**Background**

We make lower-limb components and sell them through dealers to prosthetists. Below-knee amputees trip when the toe catches in swing, and a fixed ankle suits only one slope and one heel height. We want a microprocessor-controlled powered foot and ankle. It sets its angle while the foot is off the ground and carries the user like an ordinary spring foot in stance.

**Goals**

- Users up to 125 kg (1,226 N). The ankle holds 190 N m with the user's weight on the forefoot.
- Ankle range 10° toe up and 18° toe down, moving at 25°/s against 4 N m.
- Shoes with heels up to 50 mm.
- It holds its angle with a flat battery, and a charge lasts a day.
- Mass no more than 1,240 g, without pylon, battery and foot cover.
- Works cost of about €1,600, which leaves the dealer a normal margin.
- 1,000 a year.

**Constraints**

- On top, the male pyramid of the modular system: 17 mm across its top, 11 mm high, faces undercut 15°, on a dome of radius 25 mm.
- No more than 195 mm from floor to top of dome.
- Under a trouser leg, the shank may be 60 mm wide and 115 mm deep.
- The foot goes into a 27 cm foot cover.
- Supply: a 14.8 V, 1.8 Ah pack worn on the socket, with its cable entering high at the back.
- Use from -10 to 40 °C, with dust and grit. It need not be waterproof.
- Strength to ISO 10328.
- The prosthetist sets it up with keys and lamps on the front.

We machine, mould, bend sheet, print, weld and assemble electronics. Suppliers cover castings, forgings, composites, gears, motors, heat treatment, grinding, coatings and standard parts.

The designer's answer:

**What the ankle has to do**

There are two separate jobs. In swing the ankle moves an unloaded foot: 4 N m at 25°/s. In stance it holds 190 N m, which is 1,226 N acting 155 mm ahead of the axis. At heel strike the same weight acts 61 mm behind the axis, about 75 N m the other way. The motor is sized for the first job only, and friction has to do the second. Holding 1.3 A in two phases of 1.5 ohm would cost 5 W and empty the 27 Wh pack in about five hours.

A 50 mm heel over the 183 mm between heel and forefoot contacts takes asin(50/183) = 16° of the 18° toe down.

**1. A screw behind the ankle, not a gear on it**

A toothed sector on a 50 mm arm would put the whole holding force on one or two teeth. A screw on the same arm spreads it over almost ten turns of thread. It stands behind the ankle, so forefoot load pulls on it and cannot buckle it. In front it would also fill the instep of the shoe.

The lower pin is 50 mm behind and 9 mm above the ankle axis, the upper pin 26 mm behind and 101 mm above. The arm square to the screw is 50.7 mm at neutral and 49.2 mm at full toe down. The worst force is 190 / 0.0492 = 3.86 kN. The pins lie 79.2 to 103.8 mm apart, a stroke of 24.6 mm.

**2. The rotor is the nut**

A motor beside the screw needs a gear pair. With a 42 mm motor and a 24 mm nut bearing, it also takes 66 mm before any wall, against 60 mm allowed. Fore and aft, it would crowd out the control board. So a frameless stepper, 42 mm across and 25 mm long, surrounds the screw, and its magnets sit on the nut.

The thread is Tr 10 x 1.5. At 25°/s the nut turns at 22.2 / 1.5 x 60 = 890 rpm, and the motor is rated at 0.16 N m to 900 rpm. Moving 4 N m takes 81 N, which is 0.06 N m at a thread friction of 0.1 and 0.11 N m at 0.24.

**3. Holding without current**

The lead angle is 3°, so the thread locks above a friction of 0.05. The grease gives 0.08 to 0.12. Vibration can lower that, so there is a second lock: forefoot load pulls the nut's flange down 0.06 mm onto the retainer. Even a frictionless thread would turn the nut with only 0.9 N m, and the flange, at a mean radius of 12 mm, resists that with a friction of 0.02.

A 130 N wave spring, helped by four small magnets, lifts the nut clear again. The drive's peak pull is 5.5 / 0.0492 = 112 N, so the lock does not drag in swing. Heel load, about 1.5 kN, goes the other way into an angular contact bearing.

**4. Parts in the 3.86 kN path**

- Lead screw: stainless 420 at 40 HRC. The thinnest section is the 8 mm relief: 3,860 / 50 = 77 MPa.
- Nut: phosphor bronze, to run against the hard screw. At full toe up 14.7 mm of thread still engages, at about 18 MPa.
- Top unit: titanium Ti-6Al-4V, 20 g lighter than in steel. Its roof bends at an estimated 160 MPa, and the alloy yields at about 830.
- Retainer: tempered 42CrMo4, because the nut's flange locks on it. An M30 x 1 thread joins it to the top unit, with a pilot that centres them.
- Actuator pins: 8 mm, hardened, in lined bronze bushes. Screws in both ends clamp each pin to its lugs, so it turns only in the bushes.
- Ankle pin: 14 mm, hollow, in two polymer bushes. Weight and screw force together are 5.1 kN. The bushes lie 13 and 17 mm from that load, so the nearer one takes 2,880 / (14 x 8) = 26 MPa, against 80 MPa allowed.

**5. Springs bought as a module**

Carbon-epoxy blades come in many sizes and stiffness categories. At 1,000 feet a year, our own tools and lay-ups would not fit the cost aim, so we buy a size 27 module. Two M8 bolts hold the upper blade under the base.

With the user on the forefoot, the blade levers on the base's nose. The bolts are 38 mm behind the ankle axis and 53 mm from the nose, so the blade presses there with 1,226 x (155 + 38) / 53 = 4.5 kN. The base is therefore 7075-T6, with a 6 mm sole plate and a 4 mm root radius round its spine. The frame's legs need 0.8 mm of clearance, which leaves 2.3 mm of plate under them.

**6. One frame for pylon, motor and board**

The frame and dome are one piece of 6061-T6, open at the back. A bolted dome would put a joint where the bending is greatest. A steel frame would be almost three times as heavy. Die casting tools do not pay at this volume, so the frame is milled from a block.

The fork is 2 mm off centre, which makes room for the angle sensor in the thicker leg. The sensor reads the foot through a bellows coupling inside the hollow ankle pin, so small errors of alignment do not load it.

The actuator has no near stop at toe up, and a fault in the controller could drive the foot on and make the user fall. So a ledge on the base carries a TPU pad, which meets the frame's front edge 1.5° past full toe up. Two posts beside the pad stop the foot 2° later. Even through a frictionless thread, the motor's 0.16 N m gives only 670 N, which is 33 N m at the ankle. On the posts, 12.5 mm ahead of the axis, that is 2.6 kN, or 150 MPa where the frame yields at 240.

The pyramid is separate, because set screws would dent aluminium. It is titanium Ti-6Al-4V, 24 g lighter than in steel, and 190 N m bends its shank at 330 MPa. Its 18 mm shank sits in a bonded socket, with two dowels against twist and an M8 screw from below.

**7. Leads past a moving motor**

The actuator's lean changes by only about 1° over the whole stroke, so the motor lead flexes little. It has a slack loop. The supply leads enter high at the back and pass the motor in a 4.5 mm groove in the roof of the frame's room. All leads end in keyed plugs on the control board, which stands in the front of the room.

**Making**

- Base and frame: milled and anodised. The frame's side bores are cut while the block is still solid. The base's two pin bores are reamed in one set-up.
- Screw, pins, pyramid, nut, retainer, top unit, magnet sleeve, motor housing and the small rings and plugs: turned, then milled where needed. Pins and screw eye are ground after hardening.
- Rear cover, keypad bezel, badge, board cover and ankle caps: moulded PC-ABS. Pin caps and stop pad are moulded TPU.
- Key mat, bellows and toe pad: pressed in silicone, NBR and EPDM.
- Both circuit boards: soldered, then varnished except at plugs and keys.
- Bought: blades, stator, magnets, bearings, bushes, sensor, coupling, fasteners and connectors.

**Assembly and service**

1. Build the rotor: keeper, upper bearing, sleeve, magnets and spacer on the nut.
2. Fit shim and rotor into the top unit and close the retainer. Add the cap and the filled motor cover, then the bellows, and run in the screw.
3. Fit dowels, pyramid and ankle bushes to the frame, then keypad, vibrator and control board.
4. Glue the stop pad onto the base. Join base and frame with the ankle pin and lock it with its set screw. Fit the sensor and coupling.
5. Plug in the leads with actuator and rear cover held aside. Then pin the actuator at both ends and close the cover.
6. Bolt on the blades, glue on the toe pad, calibrate, proof load and fit the caps.

For service, two M3 screws free the rear cover and two pins free the actuator. Once the lower bearing is drawn off, the retainer's 22 mm bore passes over the 21.5 mm magnets, so the nut can be changed.

**Check against the brief**

- Holding 190 N m with a flat battery: met by calculation, at both ends of travel. Under heel load the thread locks alone; this, the flange lock and the upper bearing are to be tested.
- Range 10° up, 18° down: met. The screw meets a rubber buffer just under 1° past full toe down. Past full toe up, the pad and posts on the base stall the motor by calculation. Before anyone walks on it, the motor is to be driven into this stop as a test. A user stepping on the forefoot there loads the posts too: 190 N m on them alone would be 15 kN, or about 860 MPa. The share that the screw takes has to be worked out, and the posts enlarged to suit.
- 25°/s against 4 N m: not shown. The motor's 900 rpm leave only 1 % of speed in hand, and hold at 15 V; the pack gives 14.8 V, less a diode's drop, and sags as it empties. The supplier's curve at the lowest voltage must show 0.11 N m at 890 rpm, or the winding must change. To be tested cold.
- 50 mm heels: met, with 2° left for walking downhill.
- Height: met, 175 mm to the top of the dome.
- Shank: met, 54 mm wide over the ankle caps and about 103 mm deep over the keys.
- 27 cm foot cover: to be tested. The foot is about 252 mm long and 70 mm wide.
- Pyramid: met, 11.2 mm high and otherwise to the given sizes.
- Mass: missed. Foot 473, shank 429, motor 247, rotor 95 and screw 45 g add up to an estimated 1,289 g, 4 % over. With pyramid and top unit in steel it would be 44 g more. Before release the frame must lose 49 g, about a sixth of its mass, and whatever the stronger base adds, at a higher works cost; where it can lose them, and its strength then, have to be worked out. The model still has the heavier frame.
- Users of 125 kg and ISO 10328: open, and to be tested. The base is the part to watch, with an estimated 280 MPa of compression at the root of its spine when side load is added. The standard's proof load is about twice the user's weight and would make that about 570 MPa, where 7075-T6 yields at about 500. So the base needs a thicker sole plate or a wider spine first.
- A day per charge and -10 to 40 °C: to be tested.
- Cable entry and set-up: met, with the socket high in the rear cover, and two keys and three lamps on the front.
- Dust and grit: to be tested. A bellows covers the screw, but the frame's room is open below, so the boards are varnished.
- Works cost of about €1,600, at 1,000 a year: not costed. The bought blade module, the milled frame without casting tools, and the catalogue bearings and bushes serve it. The two titanium parts add to it. Parts and machine hours must be added up before release.

design.py (build123d, millimetres) builds the pieces and their assembly, and ends with product, the parts list, where each made piece names the folder of its shop programs. Its other words: bodies: what moves as one, the first standing still; joins: how the copies of a body hold; joints: a tree, each at 0 in the pose drawn; loops: pins that close a linkage; couples: gears, screws, belts and cables; springs: their two ends; cables: drawn only; order: each copy with the way it comes from, and how far; show: about six seconds of the product at work; carries: the load of its use; yearly: how many are made in a year; spec: the ratings, loads, sizes and flows of such a product; lead: screwed in along its way; drives: what moves each axis. Part 1 of 3:

FILE: design.py
"""Microprocessor-controlled prosthetic ankle and foot. x runs across the foot, the toe points to -y."""

from functools import cache
from math import acos, atan2, copysign, cos, degrees, hypot, radians, sin, sqrt, tan

from build123d import *


# ---------------------------------------------------------------- axes; (y, z) from the ankle axis
BUILD_HEIGHT = 175
ANKLE_Z = 52
PIN_B = (50, 9)
PIN_C = (26, 101)
TOE_UP, TOE_DOWN = 10, 18
USER_WEIGHT, HOLDING_MOMENT = 1226, 190  # N and N m, for a user of 125 kg
PIN_SPAN = hypot(PIN_B[0] - PIN_C[0], PIN_C[1] - PIN_B[1])
LEAN = degrees(atan2(PIN_B[0] - PIN_C[0], PIN_C[1] - PIN_B[1]))

# ---------------------------------------------------------------- blades; (y, z) from the floor under the ankle
# The two springs are a low-profile carbon-epoxy foot module, which is also sold as a foot by itself, by size and stiffness category.
# The user's weight bends them to 280 MPa and the proof load of ISO 10328 to 570; the laminate bears about 1200, and 600 for 3 million steps.
SEAT_SLOPE, SEAT_DROP = 14.5, 16.5
BLADE_REAR, BLADE_TOE = 58, -172
BLADE_REAR_T, BLADE_MID_T, HEEL_T = 9, 6, 7
BOLT_X, BOLT_Y, BOLT_Z, BOLT_SLOPE, BOLT_LAND = 16.5, -86, 16, 6, 12
BLADE_TOP = [(BLADE_TOE - 3, 23.7), (-150, 16.6), (-122, 13.9)]
BLADE_UNDER = [(BLADE_TOE - 3, 19), (-150, 11.4), (-122, 8)]
BLADE_PLAN = [(0, -84.5), (13, -81), (23, -70), (30, -54), (34, -34), (35.2, -12), (33, 27), (29.7, 72), (27.5, 108), (25, 131), (16, 144), (0, 147.5)]  # (x, y) from the forefoot bolts
SPLIT, SPLIT_END, SPLIT_EYE = 3.2, 19, 6  # the split's end
HEEL_FRONT, HEEL_TIP = -100, 80
HEEL_TOP = [(-45, 15.3), (-14, 20), (14, 16.5), (38, 8.6), (61, 3), (HEEL_TIP + 3, 7.2)]
HEEL_UNDER = [(-45, 8.2), (-14, 13.6), (14, 11.1), (38, 4.5), (61, 0), (HEEL_TIP + 3, 4.4)]
HEEL_PLAN = [(33.5, HEEL_FRONT), (32, -60), (29, -15), (27.5, 25), (26.5, 54), (18.5, 72.5), (0, HEEL_TIP)]
HEEL_SPLIT, HEEL_SPLIT_END = 4.2, -55  # the split's end
PAD_T, PAD_REAR = 7.85, -101.5
PAD_RELIEF_W, PAD_WEB, PAD_RIM = 12, 3, 4
BOLT_D, BOLT_L, BARREL_D, BARREL_HEAD, BARREL_L = 6, 12, 8, 14, 10  # sleeve nuts
WASHER_D, WASHER_BORE, WASHER_T = 18.5, 6.4, 2

# ---------------------------------------------------------------- base; y along the blade, z square to it, from the ankle axis
BASE_PLATE_T, BASE_ROOT_R, BASE_NOSE, BASE_TAIL = 6, 4, -18, 53  # under forefoot load the blade bears on the sole plate's nose
LEG_ROOM, LEG_ROOM_R = 0.8, 2  # the sole plate is hollowed under the frame's legs
FORK_X, FORK_GAP = 2, 24.2  # the fork stands off centre, which leaves room for the sensor in one leg
SPINE_HALF, SPINE_R, SPINE_FRONT, LEDGE_Y, LEDGE_Z, FLARE_Y, FLARE_Z = 10.9, 10.5, -15.5, -14.2, 1, -17.5, -4
# Past full toe up the frame's front edge meets a pad on the ledge, and at TOE_STOP degrees the two posts beside it.
TOE_STOP, STOP_POST, STOP_POST_X, STOP_POST_Y, STOP_PAD, STOP_PAD_Y = 13.5, (4.5, 4.3, 3), 6.55, -9.5, (8, 3.4, 2.2), -12.3
LUG_HALF, LUG_R, LUG_FRONT, BLOCK_TOP = 20, 9, 28.5, -2.5
BASE_B = (PIN_B[0] * cos(radians(SEAT_SLOPE)) + PIN_B[1] * sin(radians(SEAT_SLOPE)),
          PIN_B[1] * cos(radians(SEAT_SLOPE)) - PIN_B[0] * sin(radians(SEAT_SLOPE)))
BASE_BOLT_X, BASE_BOLT_Y, BASE_BOLT_D, BASE_BOLT_L, BASE_WASHER = 12.5, 35, 8, 25, (8.4, 21, 4)
EYE_R, EYE_W, EYE_BORE, EYE_SLOT, EYE_SLOT_R, EYE_ROOM = 9, 10.2, 10, 12.6, 4.2, 9.8
EYE_BUSH_L, EYE_FLANGE, EYE_FLANGE_T, EYE_PLAY = 5.5, 15, 1, 0.03  # the flanges take the side thrust
PIN_D, PIN_PLAY, PIN_SCREW, PIN_SCREW_L, PIN_TAP, PIN_SEAT_X, PIN_SEAT_D = 8, 0.02, 5, 6, (7.2, 8.6), 15, 10
PIN_L = 2 * PIN_SEAT_X - 0.2  # short of its seats, so that the screws clamp it to the lugs
LEAD_IN, PIN_LEAD_IN, BUSH_LEAD_IN, FORK_LEAD_IN, SPINE_TAPER_Z, SLOT_TAPER_Y = 0.5, 0.3, 0.6, 30, 9, 37  # chamfers, the angle of the forks' tapers in degrees, and where the tapers start
CAP_D, CAP_T = 12.4, 1.9
CAP_PLUG, CAP_BEAD = 2, 0.2
ANKLE_D, ANKLE_PLAY, ANKLE_BORE, ANKLE_FROM, ANKLE_TO, ANKLE_FLAT, ANKLE_FLAT_W = 14, 0.04, 8.5, -17.5, 22.5, 6.4, 7
SET_SCREW, SET_SCREW_L, SET_ANGLE, SADDLE_HALF = 5, 8, 45, 4.5  # it presses the ankle pin down, the way that the load does
SADDLE_R = ANKLE_FLAT + SET_SCREW_L
BUSH_D, BUSH_L, BUSH_FLANGE, BUSH_FLANGE_T = 16, 8, 22, 1

# ---------------------------------------------------------------- frame; from the ankle axis
HALF_W, SIDE_R, SIDE_Z, EDGE_R = 26, 2000, 45, 2
BELLY_Y = 12  # the front is turned about an upright axis here: rows are (radius, z)
BELLY = [(37, -16), (36.1, 12), (37, 34), (39.7, 52), (41.6, 70), (41.3, 85), (39.8, 98)]
SHOULDER = [(37.6, 106), (33.8, 110), (27, 112.7), (14, 114.2)]
BOSS_R, SCOOP_R = 13.4, 54
SEAM = [(BOSS_R, 0), (14.3, 26), (16.6, 44), (24.4, 66), (34.5, 86), (39, 98)]
CROWN = [(32.5, 108), (22, 113), (8, 116)]
DOME_Y, DOME_R, DOME_TOP, DOME_DROP, DOME_BLEND = 4, 25, BUILD_HEIGHT - ANKLE_Z, 22.2, 2.2
NOTCH_TOP, NOTCH_R = 2.6, 2.5
ROOM_HALF, ROOM_FLOOR, ROOM_Z, ROOM_R = 23.4, -11.5, (15, 85), 7.5
NECK_ROOM_HALF, NECK_ROOM_TOP = 15.5, 92
POCKETS = [(12, 36, 88, -18), (20, 40, 72, -18), (ROOM_HALF, 36, 70, -14.5),  # half width, from z, to z, floor
           (ROOM_HALF, 32, 74, -12.1), (12, 18, 44, -12.1)]  # these two keep the board's back off the metal
CAP_SEAT_X, CAP_SEAT_D = 24.8, 12.8
TEAR_R, TEAR_SIDE_R, TEAR_TIP_R, TEAR_LEAN, TEAR_FLOOR = 11.9, 42, 6.8, 3.5, 24.2
TEAR_RIM, TEAR_H = 1.2, 2.9
SENSOR_D, SENSOR_T, SENSOR_SEAT, LEAD_Z, LEAD_D = 19, 4, 4.3, 19.5, 4.5
SENSOR_SHAFT, COUPLING, SPIGOT = (3, 2, 6), (7, 5.6, 22), (4, 4)  # diameter, hub, length; bellows, ends, length; diameter, length
SENSOR_LUG, HUB_D, HUB_FLATS, SPIGOT_GRIP, ANCHOR_SLOT = 2.5, 4.8, (3.6, 1.5), 0.03, (1.5, 1.5)  # flats and slot: across, deep
EXTENSION_L, EXTENSION_HOLE = 13, 5
COVER_LAND_Y, PEG_FLOOR_Y = 34.5, 9.5
SUPPLY_X, SUPPLY_Z, SUPPLY_FLOOR = -19, (81, 84), 21  # the groove in the room's roof that takes the supply leads past the motor
BOARD_TAP, COVER_TAP, KEY_TAP = (5.6, 6.6), (7, 8.5), (3.8, 4.9)  # depth of thread and of tap drill

# Male pyramid of the modular prosthetic system: faces undercut by 15 degrees, on a dome of radius 25
PYRAMID_H, PYRAMID_AF, PYRAMID_ANGLE, PYRAMID_ROOT_R, PYRAMID_BORE = 11.2, 17, 15, 3.2, 9
PYRAMID_CONE, PYRAMID_FLANGE, PYRAMID_FLANGE_T = (19, 20.4), 22, 1.5
PYRAMID_HOLE, PYRAMID_SHANK, PYRAMID_SHANK_L, PYRAMID_BLEND = 10, 18, 22, 0.8  # the hole is blind, so nothing drains into the frame
PYRAMID_SCREW, PYRAMID_SCREW_L, PYRAMID_TAP, PYRAMID_WASHER = 8, 20, (13, 15.5), (8.4, 16, 1.6)
DOWEL_D, DOWEL_L, DOWEL_Z, DOWEL_PLAY = 4, 20, 95, 0.1
PYRAMID_SEAT, PYRAMID_SEAT_DEPTH, SOCKET_LEAD_IN = PYRAMID_FLANGE + 0.2, PYRAMID_FLANGE_T + 0.1, 1
PYRAMID_END = -PYRAMID_FLANGE_T - PYRAMID_SHANK_L

# ---------------------------------------------------------------- keypad; (x, z)
SHIELD_HALF, SHIELD_Z, SHIELD_SIDE_R, SHIELD_TOP, SHIELD_TOP_R, SHIELD_CORNER_R, SHIELD_TIP_R = 14, 81, 93, 101.5, 40, 6.5, 5
KEYPAD_FLOOR, BEZEL_PROUD, BEZEL_WALL, BEZEL_SKIRT = -21, 2.2, 1.8, 1.5
LAMP_Z, LAMP_PITCH, LAMP_D, LAMP_L = 62.2, 3.7, 2, 8
KEY_HALF, KEY_SIDE_R, KEY_TIP_R, KEY_HEEL, KEY_HEEL_R, KEY_GAP, KEY_PROUD = 7.3, 32.3, 3.2, 3.3, 18, 0.4, 0.8
BADGE_INSET, BADGE_FOOT, BADGE_R, BADGE_DEPTH = 5.7, 84.8, 2.5, 0.7
BADGE_SEAT = BEZEL_PROUD - BADGE_DEPTH + 0.02
KEY_BOARD_T, SWITCH_OFFSET, SWITCH_H, SWITCH_GAP, MAT_T, MAT_SQUEEZE = 1, 10, 1.5, 0.3, 0.8, 0.3
KEY_SCREW, KEY_SCREW_L, KEY_SCREW_Z, PIGTAIL_Z, PIGTAIL_SLOT = 2, 4, (45, 92), 84, (12, 5)
BEZEL_SCREW, BEZEL_SCREW_L, BEZEL_SCREW_AT, BEZEL_BOSS_D, BEZEL_PILOT = 2.2, 9.5, (8.2, 81.5), 4.2, (1.75, 6.8)

# ---------------------------------------------------------------- rear cover: rows are (z, y where the side starts to curve, y at the back)
COVER_ROWS = [(4, 45, 70), (12, 45, 70), (20, 45, 70), (28, 45, 70), (36, 45, 70), (44, 45, 70), (52, 45, 70), (60, 45, 70), (68, 44.5, 69.5),
              (76, 43.5, 68), (84, 42, 64.5), (91, 39.8, 56.4), (96.5, 38.3, 48.6), (101.5, 37, 41.5)]
COVER_EDGE = [(17.6, 10), (22.5, 21.5), (29, 31.5), (40, 44), (53, 51.3), (76, 55.5)]
COVER_TIP_Z, COVER_WALL, COVER_DRAFT, SEAM_GAP = 8.4, 1.8, 1.5, 0.05  # the wall and the round back
COVER_SCREW, COVER_SCREW_L, COVER_SCREW_AT, COVER_SEAT_Y, COVER_POST_D, COVER_WELL_D, COVER_SPIGOT_D = 3, 12, (20.3, 90.5), 40.5, 8.6, 6, 7.6
PEG_AT, PEG_D, PEG_L, COVER_PLAY = (20.5, 11.5), 2.5, 3, 0.3
SOCKET_AT, SOCKET_Y, SOCKET_D, SOCKET_FLATS, SOCKET_L, SOCKET_WELL_D, SOCKET_NUT = (-9, 93.5), 52, 7, 6.3, 7.5, 9.6, (9, 2.5)

# ---------------------------------------------------------------- control board
BATTERY_VOLTS = 14.8
BOARD_W, BOARD_H, BOARD_T, BOARD_R, BOARD_Z = 39, 56, 1.6, 3, 53
BOARD_HOLES, BOARD_SCREW, BOARD_SCREW_L = (32, 49), 2.5, 16
SHIELD_POST_D, SHIELD_POST_H, SHIELD_T = 5.4, 8.5, 1.6
# header: (x, y) on the board, width, depth, height with its plug
HEADERS = {"Supply": ((7.3, 22.6), 6, 4.5, 8), "Motor": ((-5.4, 22.6), 10, 4.5, 8), "Keypad": ((-16, 0), 3, 9, 6.3),
           "Sensor": ((7.5, -24.5), 5, 3, 6.3), "Vibrator": ((-7.5, -24.5), 4, 3, 6.3)}
VIBRATOR_D, VIBRATOR_T, VIBRATOR_AT = 10, 3, (7, 39)

# ---------------------------------------------------------------- actuator; z along it, from pin C
# Trapezoidal thread Tr 10 x 1.5, DIN 103. Its lead angle of 3 degrees locks above a friction of 0.05; the grease gives 0.08 to 0.12.
TR_D, LEAD, TR_DEPTH, TR_CLEAR, TR_TIP, TR_ANGLE = 10, 1.5, 0.9, 0.15, 0.49, 30
NECK_D, NECK_Z, TOP_D, TOP_Z, TOP_THREAD, TOP_THREAD_Z, TOP_PILOT, PILOT_Z, PILOT_PLAY = 10, -10, 27.5, -14, 30, -17.5, 28.6, -24.2, 0.03
ROOF_Z, BEARING_Z, BEARING, BALL_D, BEARING_PLAY, BEARING_GRIP = -16, -17.5, (15, 24, 5), 2.4, 0.02, 0.01
SHIM = (21, 23.4, 0.3)  # picked in steps of 0.02 to give the lock gap
LIFT_MAGNET, LIFT_POCKET, LIFT_CIRCLE, LIFT_COUNT = (4, 2), (4.1, 1), 8.4, 4
LIFT_PLACES = list(PolarLocations(LIFT_CIRCLE / 2, LIFT_COUNT, 45))
BREATHER, BREATHER_SEAT, BREATHER_X, BREATHER_Z, VENT_D = (3.4, 2.5), 3, 8.6, -15, 2  # the air that bellows and screw pump passes here
FLANGE_D, FLANGE_Z, LOCK_GAP = 26, (-23, -26), 0.06
LOCK_Z = FLANGE_Z[1] - LOCK_GAP
NUT_D, NUT_SHOULDER_D, NUT_NECK_D, NUT_BLEND, NUT_BORE, NUT_THREAD_Z, NUT_END = BEARING[0] + BEARING_GRIP, 17, 20, 0.8, 10.6, (-47, -63.5), -64.5
KEEPER_SEAT, KEEPER_T, BUFFER = 12.6, 2, (3, 8, 3)
RETAINER_D, RETAINER_LIP_D, RETAINER_LIP_Z, RETAINER_BORE, RETAINER_FLATS, RETAINER_RELIEF = 33, 36, -28.5, 22, 34, 1.6
STATOR, STATOR_Z, STATOR_KEY = (22, 42, 25), -30, (3, 1.2)
SLEEVE_D, SLEEVE_FLAT, SLEEVE_LIP_D, SLEEVE_LIP_T, ROTOR_D, MAGNET_L, SPACER_L = 17.5, 8.35, 20, 1, 21.5, 11, 1.5
SPACER_BORE, SPACER_D = SLEEVE_D + 0.1, ROTOR_D - 0.5
DRUM_D, DRUM_TOP, DRUM_SEAM, DRUM_END, DRUM_R, DRUM_BAND = 45.4, -20, -23.5, -58.5, 3.2, (-54, 0.5, 0.3)  # the band's groove: z, width, depth
DRUM_SCREW, DRUM_SCREW_L, DRUM_SCREW_Z, DRUM_SCREWS, DRUM_PLAY = 3, 6, -26.2, 3, 0.08
RIBS, RIB_GAP, RIB_DEPTH, RIB_FROM = 18, 3.2, 2.2, 19.4
ORING, ORING_SQUEEZE = (28, 2), 0.4
# 130 N hold the nut off its lock up to the drive's peak, 110 N, and close the lock gap without a knock.
WAVE_SPRING, WAVE_FREE, WAVE_FORCE = (20.6, 23.6, 3), 6, 130
SPOUT_D, SPOUT_END, SPOUT_GROOVE_D, SPOUT_BORE, BEAD_W = 28.2, -66, 27.2, 20.6, 2.4
MOTOR_LEAD_Z, MOTOR_LEAD_D, LEAD_CHANNEL = STATOR_Z - STATOR[2] / 2, 2, 2.2
SCREW_L, SCREW_COLLAR_D, SCREW_RELIEF_Z, SCREW_RELIEF_R, SCREW_GROOVE_D, SCREW_GROOVE_Z = 56, 12, 14.7, 2, 9, 9.3  # from pin B
# The upper folds lie wider than the spout and close up round it; only three walls come between spout and base.
BELLOWS_FOLDS = [(19.3, 22.3), (15.1, 19.6), (18.7, 17.3), (15.1, 15), (17.6, 13), (9.5, 7.8), (11.5, 5.8)]  # (radius, z) from its foot
BELLOWS_T, BELLOWS_R = 1.4, 0.4  # the wall is measured on the radius
BEAD_GRIP = 0.97  # the beads are stretched into their grooves
BELLOWS_FOOT = SCREW_GROOVE_Z - PIN_SPAN
GLUE = 0.04
KEEPER_D, SLEEVE_BORE = KEEPER_SEAT - GLUE, NUT_D + GLUE
GATE_ROOM = 0.4  # the gap beside a moulding where its gate was cut off
UP, DOWN = (Align.CENTER, Align.CENTER, Align.MIN), (Align.CENTER, Align.CENTER, Align.MAX)


# ================================================================ helpers
def across(y):
    """The plane across the foot at y: sketch x is x, sketch y is z, and it faces the toe."""
    return Plane.XZ.offset(-y)


def along(point, angle, distance, drop=0):
    """The point that lies distance along a slope of angle degrees, and drop under it."""
    c, s = cos(radians(angle)), sin(radians(angle))
    return (point[0] + distance * c + drop * s, point[1] + distance * s - drop * c)


def heading(angle):
    return (cos(radians(angle)), sin(radians(angle)))


def sweep_line(points, start, end):
    """A fair curve through the points, which leaves along start and arrives along end."""
    return Spline(*points, tangents=[start, end], tangent_scalars=(1, 1))


def half_section(points, corners=(), radius=0):
    """A closed outline of (radius, z), to be revolved about z; the corners are rounded."""
    with BuildSketch(Plane.XZ) as section:
        Polygon(*points, align=None)
        for corner in corners:
            fillet(section.vertices().sort_by_distance((*corner, 0))[0], radius)
    return section.sketch


def turned(points, corners=(), radius=0):
    with BuildPart() as piece:
        revolve(half_section(points, corners, radius), Axis.Z)
    return piece.part


def mouth(d, size):
    """The chamfer of a bore that runs down from z = 0."""
    return turned([(0, 0), (d / 2 + size, 0), (d / 2 - 0.5, -size - 0.5), (0, -size - 0.5)])


def sideways(x, y, z, side):
    """A place on an axis across the foot, its z toward that side."""
    return Pos(x, y, z) * Rot(0, 90 * side, 0)


def ring(bore, d, z0, z1):
    return turned([(bore / 2, z0), (d / 2, z0), (d / 2, z1), (bore / 2, z1)])


def drilled(d, depth):
    """A blind hole from z = 0 down to depth, with the drill's point."""
    return turned([(0, 3), (d / 2, 3), (d / 2, -depth), (0, -depth - 0.18 * d)])


def tapped(d, pitch, thread, depth):
    """A blind tapped hole from z = 0 down: the thread at its major diameter, then the tap drill."""
    core = (d - pitch) / 2
    return turned([(0, 3), (d / 2, 3), (d / 2, -thread), (core, -thread), (core, -depth), (0, -depth - 0.36 * core)])


def drafted(outline, plane, length, draft, inset=0.0):
    """A solid over outline(inset), which narrows by draft degrees along the plane's normal."""
    return Solid.make_loft([plane * outline(inset).face().outer_wire(),
                            plane.offset(length) * outline(inset + abs(length) * tan(radians(draft))).face().outer_wire()], ruled=True)


def mirrored_outline(half, start, end):
    """A symmetric face from the right half of its outline, which leaves and arrives along start and end."""
    with BuildSketch() as outline:
        with BuildLine() as line:
            sweep_line(half, start, end)
            if half[0][0]:
                Line((0, half[0][1]), half[0])
            mirror(line.edges(), Plane.YZ)
        make_face()
    return outline.sketch


# ================================================================ foot
BOLT_SEAT = Pos(0, BOLT_Y, BOLT_Z) * Rot(BOLT_SLOPE, 0, 0)
BASE_PLACE = Pos(0, 0, ANKLE_Z) * Rot(SEAT_SLOPE, 0, 0)
BLADE_PLACE = BOLT_SEAT  # the upper blade's origin lies between the forefoot bolts


def blade_side(top_points, drop, rear_drop):
    """A line of the upper blade's side view: curved toe, flat under the bolts, curved instep, flat under the base."""
    front, back = (along((BOLT_Y, BOLT_Z), BOLT_SLOPE, way * BOLT_LAND, drop) for way in (-1, 1))
    seat, rear = (along((0, ANKLE_Z), SEAT_SLOPE, y, SEAT_DROP + rear_drop) for y in (BASE_NOSE, BLADE_REAR + 6))
    with BuildLine() as line:
        sweep_line([*top_points, front], heading(-20), heading(BOLT_SLOPE))
        Line(front, back)
        sweep_line([back, seat], heading(BOLT_SLOPE), heading(SEAT_SLOPE))
        Line(seat, rear)
    return line.wire()


def strip(top, under):
    """The face between two lines of a side view."""
    return Face(Wire([*top.edges(), Edge.make_line(top @ 1, under @ 1), *under.edges(), Edge.make_line(under @ 0, top @ 0)]))


def blade_plan():
    return mirrored_outline(BLADE_PLAN, (1, 0), (-1, 0))


def blade_lines():
    """Top and underside of the upper blade, from its own origin."""
    return [BLADE_PLACE.inverse() * (Plane.YZ * line) for line in (blade_side(BLADE_TOP, 0, 0), blade_side(BLADE_UNDER, BLADE_MID_T, BLADE_REAR_T))]


def slit(width, end, length):
    """A slot with a round eye at its end, which runs out length further along y."""
    with BuildSketch() as slot:
        with Locations((0, end)):
            Circle(SPLIT_EYE / 2)
        with Locations((0, end + length / 2)):
            Rectangle(width, abs(length))
    return slot.sketch


def blade_split():
    return slit(SPLIT, SPLIT_END - BOLT_Y, BLADE_TOE - SPLIT_END - 6)


BASE_BOLT_SEATS = [BLADE_PLACE.inverse() * BASE_PLACE * Pos(side * BASE_BOLT_X, BASE_BOLT_Y, -SEAT_DROP) for side in (-1, 1)]


@cache
def make_upper_blade():
    side, plan = strip(*blade_lines()), blade_plan() - blade_split()
    with BuildPart() as blade:
        extrude(side, amount=40, both=True)
        extrude(plan, amount=40, both=True, mode=Mode.INTERSECT)
        with GridLocations(2 * BOLT_X, 0, 2, 1):
            Cylinder(BARREL_D / 2, 40, mode=Mode.SUBTRACT)
        with Locations(*BASE_BOLT_SEATS):
            Cylinder(BASE_WASHER[0] / 2, 40, mode=Mode.SUBTRACT)
    return blade.part


def heel_side(points, drop):
    front, back = (along((BOLT_Y, BOLT_Z), BOLT_SLOPE, y, drop) for y in (HEEL_FRONT - BOLT_Y - 3, BOLT_LAND))
    with BuildLine() as line:
        Line(front, back)
        sweep_line([back, *points[:-1]], heading(BOLT_SLOPE), (1, 0))
        TangentArc(*points[-2:], tangent=(1, 0))
    return line.wire()


def heel_plan():
    return mirrored_outline(HEEL_PLAN, (0, 1), (-1, 0))


def heel_lines():
    return [Plane.YZ * line for line in (heel_side(HEEL_TOP, BLADE_MID_T), heel_side(HEEL_UNDER, BLADE_MID_T + HEEL_T))]


def heel_split():
    return slit(HEEL_SPLIT, HEEL_SPLIT_END, HEEL_TIP - HEEL_SPLIT_END + 6)


SLEEVE_SEATS = [BOLT_SEAT * Pos(side * BOLT_X, 0, -BLADE_MID_T - HEEL_T) * Rot(180, 0, 0) for side in (-1, 1)]


@cache
def make_heel_blade():
    side = strip(*heel_lines())
    with BuildPart() as blade:
        extrude(side, amount=40, both=True)
        extrude(heel_plan(), amount=40, both=True, mode=Mode.INTERSECT)
        extrude(heel_split(), amount=40, both=True, mode=Mode.SUBTRACT)
        with Locations(*SLEEVE_SEATS):
            CounterSinkHole(BARREL_D / 2, BARREL_HEAD / 2, 20, 90)
    return blade.part


def pad_outline():
    """The toe pad follows the blade's outline, in the blade's plane."""
    plan = blade_plan()
    with BuildSketch() as outline:
        add(plan)
        with Locations((0, PAD_REAR - BOLT_Y)):
            Rectangle(100, 100, align=(Align.CENTER, Align.MAX), mode=Mode.INTERSECT)
    return outline.sketch


def pad_slab(top, under):
    """What lies from top to under beneath the upper blade."""
    lines = [BLADE_PLACE.inverse() * Pos(0, 0, -drop) * BLADE_PLACE * blade_lines()[1] for drop in (top, under)]
    return extrude(strip(*lines), amount=60, both=True, mode=Mode.PRIVATE)


def pad_blank():
    slab, outline = pad_slab(0, PAD_T), pad_outline()
    with BuildPart() as blank:
        extrude(outline, amount=20, both=True)
        add(slab, mode=Mode.INTERSECT)
    return blank.part


def pad_relief():
    """A pocket in the pad's top: it is not bonded beside the split, so that each toe bends by itself."""
    slab, front, rear = pad_slab(-1, PAD_T - PAD_WEB), BLADE_PLAN[0][1] + PAD_RIM, PAD_REAR - BOLT_Y - PAD_RIM
    with BuildPart() as relief:
        with BuildSketch():
            with Locations((0, (front + rear) / 2)):
                RectangleRounded(PAD_RELIEF_W, rear - front, PAD_RELIEF_W / 3)
        extrude(amount=20, both=True)
        add(slab, mode=Mode.INTERSECT)
    return relief.part


@cache
def make_toe_pad():
    """Soling rubber, 60 Shore A: the user's weight squeezes it by a tenth."""
    blank, relief = pad_blank(), pad_relief()
    with BuildPart() as pad:
        add(blank)
        add(relief, mode=Mode.SUBTRACT)
    return pad.part


def make_blade_washer():
    r, bore = WASHER_D / 2, WASHER_BORE / 2
    return turned([(bore, 0), (r, 0), (r, WASHER_T - 0.4), (r - 0.4, WASHER_T), (bore, WASHER_T)])


def make_sleeve_nut():
    """Countersunk sleeve nut: the head's face on z = 0, the sleeve above."""
    r, head = BARREL_D / 2 - 0.05, BARREL_HEAD / 2
    with BuildPart() as nut:
        revolve(half_section([(BOLT_D / 2, 0), (head, 0), (r, head - r), (r, BARREL_L), (BOLT_D / 2, BARREL_L)]), Axis.Z)
        Box(BARREL_HEAD + 1, 1.6, 1.4, align=UP, mode=Mode.SUBTRACT)
    return nut.part


def base_side():
    """Side view of the base: toe, ledge, ankle boss with the set screw's saddle, web, bolt block and the lug round pin B."""
    by, bz = BASE_B
    crest, brow = (along((0, 0), SET_ANGLE, SADDLE_R, drop) for drop in (-SADDLE_HALF, SADDLE_HALF))
    tangent = along((0, 0), degrees(atan2(crest[1], crest[0]) + acos(SPINE_R / hypot(*crest))), SPINE_R)
    with BuildSketch(Plane.YZ) as side:
        with BuildLine():
            Polyline((-SPINE_R, LEDGE_Z), (LEDGE_Y, LEDGE_Z), (LEDGE_Y, FLARE_Z))
            RadiusArc((LEDGE_Y, FLARE_Z), (FLARE_Y, -SEAT_DROP + BASE_PLATE_T), 10)
            Polyline((FLARE_Y, -SEAT_DROP + BASE_PLATE_T), (BASE_NOSE - 1, -SEAT_DROP + BASE_PLATE_T), (BASE_NOSE - 1, -SEAT_DROP),
                     (BASE_TAIL, -SEAT_DROP), (by + LUG_R, bz - 3.5), (by + LUG_R, bz), (by, BLOCK_TOP), (0, BLOCK_TOP), (-SPINE_R, LEDGE_Z))
        make_face()
        Circle(SPINE_R)
        Polygon((0, BLOCK_TOP), (brow[0], BLOCK_TOP), brow, crest, tangent, align=None)
        with Locations(BASE_B):
            Circle(LUG_R - 0.5)
        Polygon((by, bz), (by + LUG_R, bz), (by + LUG_R, bz + 2), (by + 4, bz + LUG_R - 0.5), (by, bz + LUG_R - 0.5), align=None)
        fillet([v for v in side.vertices() if abs(v.Y - BLOCK_TOP) < 1e-3 and v.X < by], 7)
    return side.sketch


def base_plan():
    """Outline of the sole plate."""
    with BuildSketch() as plan:
        with Locations((0, BASE_NOSE)):
            Rectangle(2 * LUG_HALF, BASE_B[0] + LUG_R + 1 - BASE_NOSE, align=(Align.CENTER, Align.MIN))
        fillet(plan.vertices().group_by(Axis.Y)[0], 14)
    return plan.sketch


def spine_plan():
    """Outline of what rises from the sole plate: the spine in the frame's fork, then the bolt block."""
    left, right, tail = FORK_X - SPINE_HALF, FORK_X + SPINE_HALF, BASE_B[0] + LUG_R + 2
    with BuildSketch() as plan:
        Polygon((left, SPINE_FRONT), (right, SPINE_FRONT), (right, LUG_FRONT - 5), (LUG_HALF + 2, LUG_FRONT + 5), (LUG_HALF + 2, tail),
                (-LUG_HALF - 2, tail), (-LUG_HALF - 2, LUG_FRONT + 5), (left, LUG_FRONT - 9), align=None)
        fillet([v for v in plan.vertices() if v.Y < LUG_FRONT], 5.5)
    return plan.sketch


def base_slot():
    """The slot for the lead screw's eye, drawn on its floor; its mouth is flared."""
    half, y = EYE_SLOT / 2, BASE_B[0] + EYE_FLANGE / 2
    flare = along((half, y), 90 - FORK_LEAD_IN, 16)
    with BuildSketch(Plane.XY.offset(BASE_B[1] - EYE_ROOM)) as slot:
        with Locations((0, BASE_B[0] - EYE_ROOM - 1)):
            RectangleRounded(EYE_SLOT, 30, EYE_SLOT_R, align=(Align.CENTER, Align.MIN))
        Polygon((-half, y), (half, y), flare, (-flare[0], flare[1]), align=None)
    return slot.sketch


def taper(x, start, way):
    """The section of a fork's lead-in: it leaves the face at x from start on, toward way."""
    end = along((x, start), 90 - way * FORK_LEAD_IN, 8)
    with BuildSketch() as section:
        Polygon(*[(x, start), end, (x - way, end[1]), (x - way, start)][::way], align=None)
    return section.sketch


def leg_hollow():
    """The room for one of the frame's legs, from the spine's face outward."""
    corner = (BOSS_R + LEG_ROOM, 0)
    return turned([(0, 0), corner, (corner[0], LUG_HALF), (0, LUG_HALF)], [corner], LEG_ROOM_R)


SET_SEAT = Pos(FORK_X, 0) * Rot(SET_ANGLE - 90, 0, 0) * Pos(0, 0, SADDLE_R)
# the posts' tops lie flat on the edge of the frame's notch when the toe is up by TOE_STOP
STOP_SEATS = [Rot(TOE_STOP - SEAT_SLOPE, 0, 0) * Pos(FORK_X + side * STOP_POST_X, STOP_POST_Y, NOTCH_TOP) for side in (-1, 1)]


@cache
def make_base():
    pin_mouth, ankle_mouth, hollow = mouth(PIN_D, PIN_LEAD_IN), mouth(ANKLE_D, LEAD_IN), leg_hollow()
    tapers = {side: taper(FORK_X + side * SPINE_HALF, SPINE_TAPER_Z, -side) for side in (-1, 1)}
    with BuildPart() as base:
        extrude(Plane.XY.offset(-SEAT_DROP) * spine_plan(), amount=30)
        with Locations((0, 20, -SEAT_DROP)):
            Box(60, 100, BASE_PLATE_T, align=UP)
        fillet(base.faces().filter_by(Plane.XY).sort_by(Axis.Z)[1].inner_wires()[0].edges(), BASE_ROOT_R)
        extrude(base_plan(), amount=30, both=True, mode=Mode.INTERSECT)
        extrude(base_side(), amount=30, both=True, mode=Mode.INTERSECT)
        with Locations(*STOP_SEATS):
            Box(*STOP_POST, align=(Align.CENTER, Align.MAX, Align.MAX))
        extrude(base_slot(), amount=30, mode=Mode.SUBTRACT)
        with BuildSketch(Plane.YZ):
            Circle(ANKLE_D / 2)
            with Locations(BASE_B):
                Circle(PIN_D / 2)
        extrude(amount=30, both=True, mode=Mode.SUBTRACT)
        for side in (-1, 1):
            face, seat = FORK_X + side * SPINE_HALF, sideways(side * PIN_SEAT_X, *BASE_B, side)
            with Locations(seat):
                Cylinder(PIN_SEAT_D / 2, 10, align=UP, mode=Mode.SUBTRACT)
            with Locations((side * BASE_BOLT_X, BASE_BOLT_Y)):
                Cylinder(BASE_BOLT_D / 2, 40, mode=Mode.SUBTRACT)
            add(sideways(face, 0, 0, side) * hollow, mode=Mode.SUBTRACT)
            # lead-ins of the two pins, and of the spine into the frame's fork
            add([seat * pin_mouth, sideways(face, 0, 0, side) * ankle_mouth], mode=Mode.SUBTRACT)
            extrude(Plane.XZ * tapers[side], amount=20, both=True, mode=Mode.SUBTRACT)
        with Locations(SET_SEAT):
            Cylinder(SET_SCREW / 2, SADDLE_R, align=DOWN, mode=Mode.SUBTRACT)
    return base.part


def make_stop_pad():
    """Lies on the base's ledge between the two posts, and stands proud of them."""
    with BuildPart() as pad:
        Box(*STOP_PAD, align=UP)
    return pad.part


def make_ankle_pin():
    """Along z; the set screw bears on the flat."""
    r, bore = (ANKLE_D - ANKLE_PLAY) / 2, ANKLE_BORE / 2
    with BuildPart() as pin:
        revolve(half_section([(bore + 0.3, ANKLE_FROM), (r - 0.6, ANKLE_FROM), (r, ANKLE_FROM + 0.6), (r, ANKLE_TO - 0.6), (r - 0.6, ANKLE_TO),
                              (bore + 0.3, ANKLE_TO), (bore, ANKLE_TO - 0.3), (bore, ANKLE_FROM + 0.3)]), Axis.Z)
        with Locations((ANKLE_FLAT, 0, FORK_X)):
            Box(2, 20, ANKLE_FLAT_W, align=(Align.MIN, Align.CENTER, Align.CENTER), mode=Mode.SUBTRACT)
    return pin.part


def make_actuator_pin():
    r, end = (PIN_D - PIN_PLAY) / 2, PIN_L / 2
    hole = tapped(PIN_SCREW, 0.8, *PIN_TAP)
    with BuildPart() as pin:
        Cylinder(r, PIN_L)
        chamfer(pin.edges().filter_by(GeomType.CIRCLE), 0.4)
        add([Rot(turn, 0, 0) * Pos(0, 0, end) * hole for turn in (0, 180)], mode=Mode.SUBTRACT)
    return pin.part


def make_pin_cap():
    """Bears on z = 0; the soft bead round its hollow plug grips in the screw's counterbore."""
    r, plug = CAP_D / 2, PIN_SEAT_D / 2 + 0.04
    with BuildPart() as cap:
        with BuildSketch(Plane.XZ) as section:
            Polygon((0, 0.45), (plug - 1.2, 0.45), (plug - 1.15, -CAP_PLUG), (plug - 0.2, -CAP_PLUG), (plug + CAP_BEAD, 0.7 - CAP_PLUG), (plug, 1.2 - CAP_PLUG), (plug, 0), (r, 0),
                    (r - 0.05, CAP_T), (3.2, CAP_T), (2.8, CAP_T - 0.25), (0, CAP_T - 0.25), align=None)
            for corner, radius in (((r, CAP_T), 1), ((plug - 1, 0.45), 0.4)):
                fillet(section.vertices().sort_by_distance((*corner, 0))[0], radius)
        revolve(axis=Axis.Z)
    return cap.part


# ================================================================ frame
def half_width(z):
    return HALF_W - SIDE_R + sqrt(SIDE_R**2 - (z - SIDE_Z) ** 2)


@cache
def belly(proud=0.0):
    """The turned body that gives the frame its front and shoulders; proud of it lie the keypad's faces."""
    rows = [(r + proud, z) for r, z in BELLY] + [(r + proud, z + proud) for r, z in SHOULDER]
    with BuildPart() as body:
        with BuildSketch(Plane.YZ):
            with BuildLine():
                Spline(*[(BELLY_Y + r, z) for r, z in rows])
                Polyline((BELLY_Y + rows[-1][0], rows[-1][1]), (BELLY_Y, rows[-1][1]), (BELLY_Y, rows[0][1]), (BELLY_Y + rows[0][0], rows[0][1]))
            make_face()
        revolve(axis=Axis((0, BELLY_Y, 0), (0, 0, 1)))
    return body.part


def seam_line():
    """The frame's back in side view, from the ankle boss up and over pin C."""
    with BuildLine() as line:
        sweep_line(SEAM, (0, 1), heading(72))
        sweep_line([SEAM[-1], *CROWN], heading(112), heading(172))
    return line.wire()


def frame_side():
    """Side view: ankle boss, scoop in front, seam and crown behind."""
    scoop_end = (-BOSS_R - SCOOP_R * (1 - cos(radians(55))), SCOOP_R * sin(radians(55)))
    seam = seam_line()
    with BuildSketch(Plane.YZ) as side:
        with BuildLine():
            add(seam)
            Polyline(CROWN[-1], (scoop_end[0], CROWN[-1][1]), scoop_end)
            TangentArc((-BOSS_R, 0), scoop_end, tangent=(0, 1))
            ThreePointArc((-BOSS_R, 0), (0, -BOSS_R), (BOSS_R, 0))
        make_face()
    return side.sketch


@cache
def frame_skin():
    turned_front, side = belly(), frame_side()
    with BuildPart() as skin:
        with BuildSketch(Plane.XZ):
            with BuildLine() as front:
                ThreePointArc(*[(half_width(z), z) for z in (-20, SIDE_Z, 120)])
                Line((0, -20), (half_width(-20), -20))
                Line((0, 120), (half_width(120), 120))
                mirror(front.edges(), Plane.YZ)
            make_face()
        extrude(amount=60, both=True)
        extrude(side, amount=40, both=True, mode=Mode.INTERSECT)
        add(turned_front, mode=Mode.INTERSECT)
        flanks = [f for f in skin.faces().filter_by(GeomType.CYLINDER) if abs(f.center().X) > HALF_W - 2]
        fillet([e for f in flanks for e in f.edges() if not (e.center().Y > BOSS_R and 0 < e.center().Z < SEAM[-1][1])], EDGE_R)
        with BuildSketch(Plane.YZ):
            with Locations((DOME_Y, DOME_TOP - DOME_DROP)):
                Circle(DOME_R)
            with Locations((DOME_Y, DOME_TOP)):
                Rectangle(DOME_R, 12, align=(Align.MIN, Align.MAX), mode=Mode.INTERSECT)
        revolve(axis=Axis((0, DOME_Y, 0), (0, 0, 1)))
        fillet([e for e in skin.faces().filter_by(GeomType.SPHERE).edges() if e.bounding_box().max.Z < DOME_TOP - 4], DOME_BLEND)
    return skin.part


def shield(inset=0.0, higher=0.0):
    """The keypad's outline; its recess in the frame ends a little higher."""
    with BuildSketch() as outline:
        with Locations((0, SHIELD_TOP - SHIELD_TOP_R + higher)):
            Circle(SHIELD_TOP_R - inset)
        for side in (-1, 1):
            with Locations(Location((side * (SHIELD_HALF - SHIELD_SIDE_R), SHIELD_Z), 90)):
                Circle(SHIELD_SIDE_R - inset, mode=Mode.INTERSECT)
        fillet([v for v in outline.vertices() if v.Y > SHIELD_Z and abs(v.X) > 1], SHIELD_CORNER_R - inset)
        fillet(outline.vertices().sort_by(Axis.Y)[0], SHIELD_TIP_R - inset)
    return outline.sketch


def teardrop(inset=0.0):
    """The ankle cap's outline, its tail along y."""
    tip = sqrt((TEAR_SIDE_R - inset) ** 2 - (TEAR_SIDE_R - TEAR_R) ** 2)
    r = TEAR_R - inset
    with BuildSketch() as outline:
        with BuildLine():
            ThreePointArc((-r, 0), (0, -r), (r, 0))
            TangentArc((r, 0), (0, tip), tangent=(0, 1))
            TangentArc((-r, 0), (0, tip), tangent=(0, 1))
        make_face()
        fillet(outline.vertices().sort_by(Axis.Y)[-1], TEAR_TIP_R - inset)
    return outline.sketch


def tear_place(side, x=TEAR_FLOOR):
    """The floor of an ankle cap's recess, its normal outward."""
    up = Vector(0, sin(radians(TEAR_LEAN)), cos(radians(TEAR_LEAN)))
    return Plane((side * x, 0, 0), up.cross(Vector(side, 0, 0)), (side, 0, 0))


def room_outline():
    """The opening in the frame's back: the motor's room, the neck's above it and the fork below."""
    with BuildSketch() as outline:
        with Locations((0, sum(ROOM_Z) / 2)):
            RectangleRounded(2 * ROOM_HALF, ROOM_Z[1] - ROOM_Z[0], ROOM_R)
        with Locations((0, NECK_ROOM_TOP)):
            RectangleRounded(2 * NECK_ROOM_HALF, 30, ROOM_R, align=(Align.CENTER, Align.MAX))
        with Locations((FORK_X, 0)):
            Rectangle(FORK_GAP, 50)
    return outline.sketch


def floor_pocket(half, z0, z1):
    with BuildSketch() as outline:
        with Locations((0, (z0 + z1) / 2)):
            RectangleRounded(2 * half, z1 - z0, ROOM_R)
    return outline.sketch


def notch():
    """Where the base's spine comes out in front."""
    with BuildSketch() as outline:
        with Locations((FORK_X, NOTCH_TOP)):
            RectangleRounded(FORK_GAP, 24, NOTCH_R, align=(Align.CENTER, Align.MAX))
    return outline.sketch


def eye_slot():
    with BuildSketch() as outline:
        with Locations((0, PIN_C[1] + EYE_ROOM + 1.4)):
            RectangleRounded(EYE_SLOT, 30, EYE_SLOT_R, align=(Align.CENTER, Align.MAX))
    return outline.sketch


def pigtail_slot():
    with BuildSketch() as outline:
        with Locations((0, PIGTAIL_Z)):
            SlotOverall(*PIGTAIL_SLOT)
    return outline.sketch


def supply_groove():
    with BuildSketch() as outline:
        with Locations((SUPPLY_X, sum(SUPPLY_Z) / 2)):
            SlotCenterToCenter(SUPPLY_Z[1] - SUPPLY_Z[0], LEAD_D, rotation=90)
    return outline.sketch


def sensor_seat():
    """The angle sensor's seat, and the way for its lead under the cap's tail."""
    with BuildSketch() as outline:
        Circle(SENSOR_D / 2 + GLUE)
        with Locations((0, LEAD_Z / 2)):
            SlotCenterToCenter(LEAD_Z, LEAD_D, rotation=90)
        fillet([v for v in outline.vertices() if 0 < v.Y < SENSOR_D / 2], 1)
    return outline.sketch


def seam_y(z):
    """Where the frame's back lies at height z."""
    return seam_line().edges()[0].intersect(Axis((0, z, 0), (1, 0, 0)))[0].X


BOARD_SPOTS = [(x * BOARD_HOLES[0] / 2, BOARD_Z + z * BOARD_HOLES[1] / 2) for x in (-1, 1) for z in (-1, 1)]
COVER_SPOTS = [(side * COVER_SCREW_AT[0], COVER_SCREW_AT[1]) for side in (-1, 1)]
PEG_SPOTS = [(side * PEG_AT[0], PEG_AT[1]) for side in (-1, 1)]
BEZEL_SPOTS = [(side * BEZEL_SCREW_AT[0], BEZEL_SCREW_AT[1]) for side in (-1, 1)]
DOWEL_SPOTS = [(side * PYRAMID_SHANK / 2, DOME_Y) for side in (-1, 1)]


def from_rear(x, y, z):
    """A hole's mouth, its axis out toward the heel."""
    return Pos(x, y, z) * Rot(-90, 0, 0)


def from_front(x, y, z):
    return Pos(x, y, z) * Rot(90, 0, 0)


@cache
def make_frame():
    """One piece with the dome: forked below for the ankle, and open behind for the board and the actuator."""
    skin, room, keypad, tear = frame_skin(), room_outline(), shield(higher=GATE_ROOM), teardrop()
    holes = [from_rear(x, ROOM_FLOOR, z) * tapped(BOARD_SCREW, 0.45, *BOARD_TAP) for x, z in BOARD_SPOTS]
    holes += [from_rear(x, COVER_LAND_Y, z) * tapped(COVER_SCREW, 0.5, *COVER_TAP) for x, z in COVER_SPOTS]
    holes += [from_front(0, KEYPAD_FLOOR, z) * tapped(KEY_SCREW, 0.4, *KEY_TAP) for z in KEY_SCREW_Z]
    holes += [from_front(x, KEYPAD_FLOOR, z) * drilled(BEZEL_SCREW + 0.2, 4) for x, z in BEZEL_SPOTS]
    holes += [Pos(x, y, DOME_TOP - PYRAMID_SEAT_DEPTH) * drilled(DOWEL_D, DOME_TOP - PYRAMID_SEAT_DEPTH - DOWEL_Z + 0.5) for x, y in DOWEL_SPOTS]
    mouths = [sideways(FORK_X + side * FORK_GAP / 2, 0, 0, -side) * mouth(BUSH_D, BUSH_LEAD_IN) for side in (-1, 1)]
    mouths += [sideways(side * PIN_SEAT_X, *PIN_C, side) * mouth(PIN_D, PIN_LEAD_IN) for side in (-1, 1)]
    mouths += [Pos(0, DOME_Y, DOME_TOP - PYRAMID_SEAT_DEPTH) * mouth(PYRAMID_SHANK, SOCKET_LEAD_IN)]
    tapers = [Pos(0, 0, PIN_C[1]) * taper(side * EYE_SLOT / 2, SLOT_TAPER_Y, side) for side in (-1, 1)]
    with BuildPart() as frame:
        add(skin)
        # the room for motor and board, open behind, the groove in its roof and the pockets in its floor
        extrude(across(ROOM_FLOOR) * room, amount=60, dir=(0, 1, 0), mode=Mode.SUBTRACT)
        extrude(across(SUPPLY_FLOOR) * supply_groove(), amount=20, dir=(0, 1, 0), mode=Mode.SUBTRACT)
        for *size, floor in POCKETS:
            extrude(across(floor) * floor_pocket(*size), amount=10, dir=(0, 1, 0), mode=Mode.SUBTRACT)
        # notch for the base, and slot for the actuator's eye
        extrude(across(0) * notch(), amount=20, dir=(0, -1, 0), mode=Mode.SUBTRACT)
        extrude(across(PIN_C[0] - EYE_ROOM) * eye_slot(), amount=30, dir=(0, 1, 0), mode=Mode.SUBTRACT)
        for section in tapers:
            extrude(section, amount=12, both=True, mode=Mode.SUBTRACT)
        # keypad recess, with the slot for its leads
        extrude(across(KEYPAD_FLOOR) * keypad, amount=15, dir=(0, -1, 0), mode=Mode.SUBTRACT)
        extrude(across(KEYPAD_FLOOR) * pigtail_slot(), amount=5, dir=(0, 1, 0), mode=Mode.SUBTRACT)
        # bores of the ankle and of pin C, and the seats of their caps
        with BuildSketch(Plane.YZ):
            Circle(BUSH_D / 2)
            with Locations(PIN_C):
                Circle(PIN_D / 2)
        extrude(amount=30, both=True, mode=Mode.SUBTRACT)
        for side in (-1, 1):
            extrude(tear_place(side) * tear, amount=4, dir=(side, 0, 0), mode=Mode.SUBTRACT)
            for x, d in ((PIN_SEAT_X, PIN_SEAT_D), (CAP_SEAT_X, CAP_SEAT_D)):
                with Locations(sideways(side * x, *PIN_C, side)):
                    Cylinder(d / 2, 15, align=UP, mode=Mode.SUBTRACT)
        extrude(tear_place(-1) * sensor_seat(), amount=SENSOR_SEAT, dir=(1, 0, 0), mode=Mode.SUBTRACT)
        # the pyramid's socket: room for its flange, bore for its shank, and the screw's hole in the floor
        with Locations((0, DOME_Y, DOME_TOP)):
            Cylinder(PYRAMID_SEAT / 2, PYRAMID_SEAT_DEPTH, align=DOWN, mode=Mode.SUBTRACT)
            Cylinder(PYRAMID_SHANK / 2, -PYRAMID_END, align=DOWN, mode=Mode.SUBTRACT)
            Cylinder(PYRAMID_WASHER[0] / 2, 40, align=DOWN, mode=Mode.SUBTRACT)
        add(mouths, mode=Mode.SUBTRACT)
        # spot faces, peg holes and tapped holes for rear cover, boards and keypad
        with Locations(*[from_rear(x, COVER_LAND_Y, z) for x, z in COVER_SPOTS]):
            Cylinder((COVER_SPIGOT_D + COVER_PLAY) / 2, 10, align=UP, mode=Mode.SUBTRACT)
        with Locations(*[from_rear(x, PEG_FLOOR_Y, z) for x, z in PEG_SPOTS]):
            Cylinder((PEG_D + COVER_PLAY) / 2, 10, align=UP, mode=Mode.SUBTRACT)
        add(holes, mode=Mode.SUBTRACT)
    return frame.part


def pyramid_flank():
    """What is milled from one face of the pyramid, as (distance from the axis, z)."""
    slope, r = radians(PYRAMID_ANGLE), PYRAMID_ROOT_R
    z = r * (1 + sin(slope))
    foot = PYRAMID_AF / 2 - (PYRAMID_H - z) * tan(slope)
    with BuildSketch() as flank:
        with BuildLine():
            top = (PYRAMID_AF / 2 + 2 * tan(slope), PYRAMID_H + 2)
            Polyline((foot + r * cos(slope), 0), (15, 0), (15, top[1]), top, (foot, z))
            TangentArc((foot + r * cos(slope), 0), (foot, z), tangent=(-1, 0))
        make_face()
    return flank.sketch


def pyramid_shank():
    r, seat = (PYRAMID_SHANK - GLUE) / 2, -PYRAMID_FLANGE_T
    return [(r - LEAD_IN, PYRAMID_END), (r, PYRAMID_END + 2 * LEAD_IN), (r, seat), (PYRAMID_FLANGE / 2, seat)]


def pyramid_head():
    flange, root, top = PYRAMID_FLANGE / 2, PYRAMID_CONE[0] / 2, PYRAMID_CONE[1] / 2
    return [(flange, -0.3), (flange - 0.3, 0), (root + 0.8, 0), (root, 1.5), (top, PYRAMID_H - 0.5), (top - 0.5, PYRAMID_H)]


KEYWAY_END = DOWEL_Z + DOWEL_L + 0.5 - DOME_TOP

def make_pyramid():
    """Titanium, which yields at about 830 MPa. Its solid shank takes the bending: 190 N m would give 330 MPa there. Two dowels lie half in it and half in the frame,
    square its faces to the foot and carry the twist, 50 N m at 100 MPa. A screw draws it onto the socket's floor against the receiver's pull."""
    flank, shank, r = pyramid_flank(), pyramid_shank(), (DOWEL_D + DOWEL_PLAY) / 2
    holes = [Pos(0, 0, PYRAMID_H) * drilled(PYRAMID_BORE, PYRAMID_HOLE), Pos(0, 0, PYRAMID_H) * mouth(PYRAMID_BORE, 0.3),
             Pos(0, 0, PYRAMID_END) * Rot(180, 0, 0) * tapped(PYRAMID_SCREW, 1.25, *PYRAMID_TAP)]
    with BuildPart() as pyramid:
        revolve(half_section([(0, PYRAMID_END), *shank, *pyramid_head(), (0, PYRAMID_H)], shank[2:3], PYRAMID_BLEND), Axis.Z)
        for angle in (0, 90, 180, 270):
            extrude(Rot(0, 0, angle) * (Plane.XZ * flank), amount=15, both=True, mode=Mode.SUBTRACT)
        add(holes, mode=Mode.SUBTRACT)
        with Locations(*[Pos(x, 0, KEYWAY_END) * Rot(0, 0, 90 - copysign(90, x)) for x, _ in DOWEL_SPOTS]):
            Cylinder(r, PYRAMID_SHANK_L, align=DOWN, mode=Mode.SUBTRACT)
            Sphere(r, mode=Mode.SUBTRACT)
    return pyramid.part


def ankle_cap_outside():
    """A rim that lies in the frame's recess, and a raised pad."""
    rim = drafted(teardrop, Plane.XY, TEAR_RIM, 3, GATE_ROOM)
    pad = drafted(teardrop, Plane.XY.offset(TEAR_RIM), TEAR_H - TEAR_RIM, 25, 1)
    with BuildPart() as cap:
        add([rim, pad])
        fillet(cap.faces().sort_by(Axis.Z)[-1].edges(), 2.2)
    return cap.part


def ankle_cap_hollow():
    with BuildPart() as hollow:
        add(drafted(teardrop, Plane.XY, TEAR_H - 1.4, 25, 2.2))
        fillet(hollow.faces().sort_by(Axis.Z)[-1].edges(), 0.8)
    return hollow.part


def make_ankle_cap():
    outside, hollow = ankle_cap_outside(), ankle_cap_hollow()
    with BuildPart() as cap:
        add(outside)
        add(hollow, mode=Mode.SUBTRACT)
    return cap.part


# ================================================================ keypad
def key(inset=0.0):
    """The upper key's outline, from the row of lamps; the lower key is the same, turned round."""
    with BuildSketch() as outline:
        with Locations(Location((KEY_HALF - KEY_SIDE_R, KEY_HEEL - 1), 180)):
            Circle(KEY_SIDE_R - inset)
        with Locations((KEY_SIDE_R - KEY_HALF, KEY_HEEL - 1)):
            Circle(KEY_SIDE_R - inset, mode=Mode.INTERSECT)
        with Locations((0, KEY_HEEL - KEY_HEEL_R)):
            Circle(KEY_HEEL_R + inset, mode=Mode.SUBTRACT)
        fillet(outline.vertices().group_by(Axis.Y)[0], 1.6 - inset)
        fillet(outline.vertices().sort_by(Axis.Y)[-1], KEY_TIP_R - inset)
    return outline.sketch


def badge(inset=0.0):
    with BuildSketch() as outline:
        with Locations((0, SHIELD_TOP - SHIELD_TOP_R)):
            Circle(SHIELD_TOP_R - BADGE_INSET - inset)
        for side in (-1, 1):
            with Locations(Location((side * (SHIELD_HALF - SHIELD_SIDE_R), BADGE_FOOT + 10), 90)):
                Circle(SHIELD_SIDE_R - BADGE_INSET - 0.4 - inset, mode=Mode.INTERSECT)
        with Locations((0, BADGE_FOOT + inset)):
            Rectangle(40, 30, align=(Align.CENTER, Align.MIN), mode=Mode.INTERSECT)
        fillet(outline.vertices(), BADGE_R - inset)
    return outline.sketch


def key_planes(y):
    return [Plane((0, y, LAMP_Z), (way, 0, 0), (0, -1, 0)) for way in (1, -1)]


def capped(outline, plane, draft, inset, proud, length=14):
    """A drafted prism that ends on the frame's front, or proud of it."""
    return (drafted(outline, plane, length, draft, inset) & belly(proud)).solid()


LAMP_SPOTS = [(k * LAMP_PITCH, LAMP_Z) for k in (-1, 0, 1)]
KEY_BOARD_TOP = KEYPAD_FLOOR - KEY_BOARD_T
MAT_FOOT = KEY_BOARD_TOP + MAT_SQUEEZE  # the bezel presses the mat's rim onto the board


def bezel_outside():
    with BuildPart() as body:
        add(capped(shield, across(KEYPAD_FLOOR), 1.5, 0.15, BEZEL_PROUD))
        fillet(body.faces().filter_by(GeomType.REVOLUTION).edges(), 1.4)
    return body.part


def bezel_inside():
    """The room behind the face, less the two bosses by which it is screwed to the frame."""
    room = capped(shield, across(KEYPAD_FLOOR + 1), 1.5, BEZEL_SKIRT, BEZEL_PROUD - BEZEL_WALL)
    with BuildPart() as inside:
        add(room)
        with Locations(*[from_front(x, KEY_BOARD_TOP, z) for x, z in BEZEL_SPOTS]):
            Cone(BEZEL_BOSS_D / 2, BEZEL_BOSS_D / 2 + 0.15, 9, align=UP, mode=Mode.SUBTRACT)
            Cone(BEZEL_PILOT[0] / 2 + 0.03, BEZEL_PILOT[0] / 2 - 0.03, BEZEL_PILOT[1], align=UP)
    return inside.part


def bezel_openings():
    """Key holes, lamp holes and the badge's recess; all but the lamp holes widen toward the front."""
    openings = [drafted(key, plane, 12, -1, 0.12) for plane in key_planes(KEY_BOARD_TOP - 2)]
    openings += [Solid.make_cylinder(LAMP_D / 2 - 0.04, 12, across(KEY_BOARD_TOP - 2).shift_origin((x, KEY_BOARD_TOP - 2, z))) for x, z in LAMP_SPOTS]
    return [*openings, (drafted(badge, across(KEY_BOARD_TOP - 2), 12, -1, 0.1) - belly(BEZEL_PROUD - BADGE_DEPTH)).solid()]


@cache
def make_keypad_bezel():
    outside, inside, openings = bezel_outside(), bezel_inside(), bezel_openings()
    with BuildPart() as bezel:
        add(outside)
        add([inside, *openings], mode=Mode.SUBTRACT)
    return bezel.part


def mat_outside():
    """The mat's face against the bezel, with its two keys."""
    face = capped(shield, across(MAT_FOOT), 1.5, BEZEL_SKIRT + 0.15, BEZEL_PROUD - BEZEL_WALL)
    keys = [capped(key, plane, 2, KEY_GAP, BEZEL_PROUD + KEY_PROUD) for plane in key_planes(KEY_BOARD_TOP - 3)]
    keys = [k.fillet(0.6, k.faces().filter_by(GeomType.REVOLUTION).edges()) for k in keys]
    with BuildPart() as body:
        add([face, *keys])
    return body.part


def mat_inside():
    """The room over the board, less the two plungers, with the holes for the light pipes and the bezel's bosses."""
    room = capped(shield, across(KEY_BOARD_TOP + 1), 1.5, BEZEL_SKIRT + 1.35, BEZEL_PROUD - BEZEL_WALL - MAT_T)
    with BuildPart() as inside:
        add(room)
        with Locations(*[from_front(0, KEY_BOARD_TOP - SWITCH_H - SWITCH_GAP, LAMP_Z + way * SWITCH_OFFSET) for way in (-1, 1)]):
            Cone(1.8, 2.8, 9, align=UP, mode=Mode.SUBTRACT)
        with Locations(*[from_front(x, KEY_BOARD_TOP, z) for x, z in LAMP_SPOTS]):
            Cylinder(LAMP_D / 2, 12, align=UP)
        with Locations(*[from_front(x, KEY_BOARD_TOP, z) for x, z in BEZEL_SPOTS]):
            Cylinder(BEZEL_BOSS_D / 2 + 0.12, 12, align=UP)
    return inside.part


@cache
def make_key_mat():
    outside, inside = mat_outside(), mat_inside()
    with BuildPart() as mat:
        add(outside)
        add(inside, mode=Mode.SUBTRACT)
    return mat.part


def badge_outside():
    return capped(badge, across(KEY_BOARD_TOP - 2), 1, GATE_ROOM, BEZEL_PROUD + 0.3)


def make_badge():
    outside, seat = badge_outside(), belly(BADGE_SEAT)
    with BuildPart() as plate:
        add(outside)
        add(seat, mode=Mode.SUBTRACT)
    return plate.part


def key_board_outline():
    return Pos(0, -LAMP_Z) * shield(BEZEL_SKIRT + 0.25)


def make_keypad_board():
    outline = key_board_outline()
    with BuildPart() as board:
        extrude(outline, amount=KEY_BOARD_T, dir=(0, 0, 1))
        with Locations(*[(0, z - LAMP_Z) for z in KEY_SCREW_Z]):
            Hole(KEY_SCREW / 2 + 0.1)
        with Locations(*[(x, z - LAMP_Z) for x, z in BEZEL_SPOTS]):
            Hole(BEZEL_SCREW / 2 + 0.25)
    return board.part
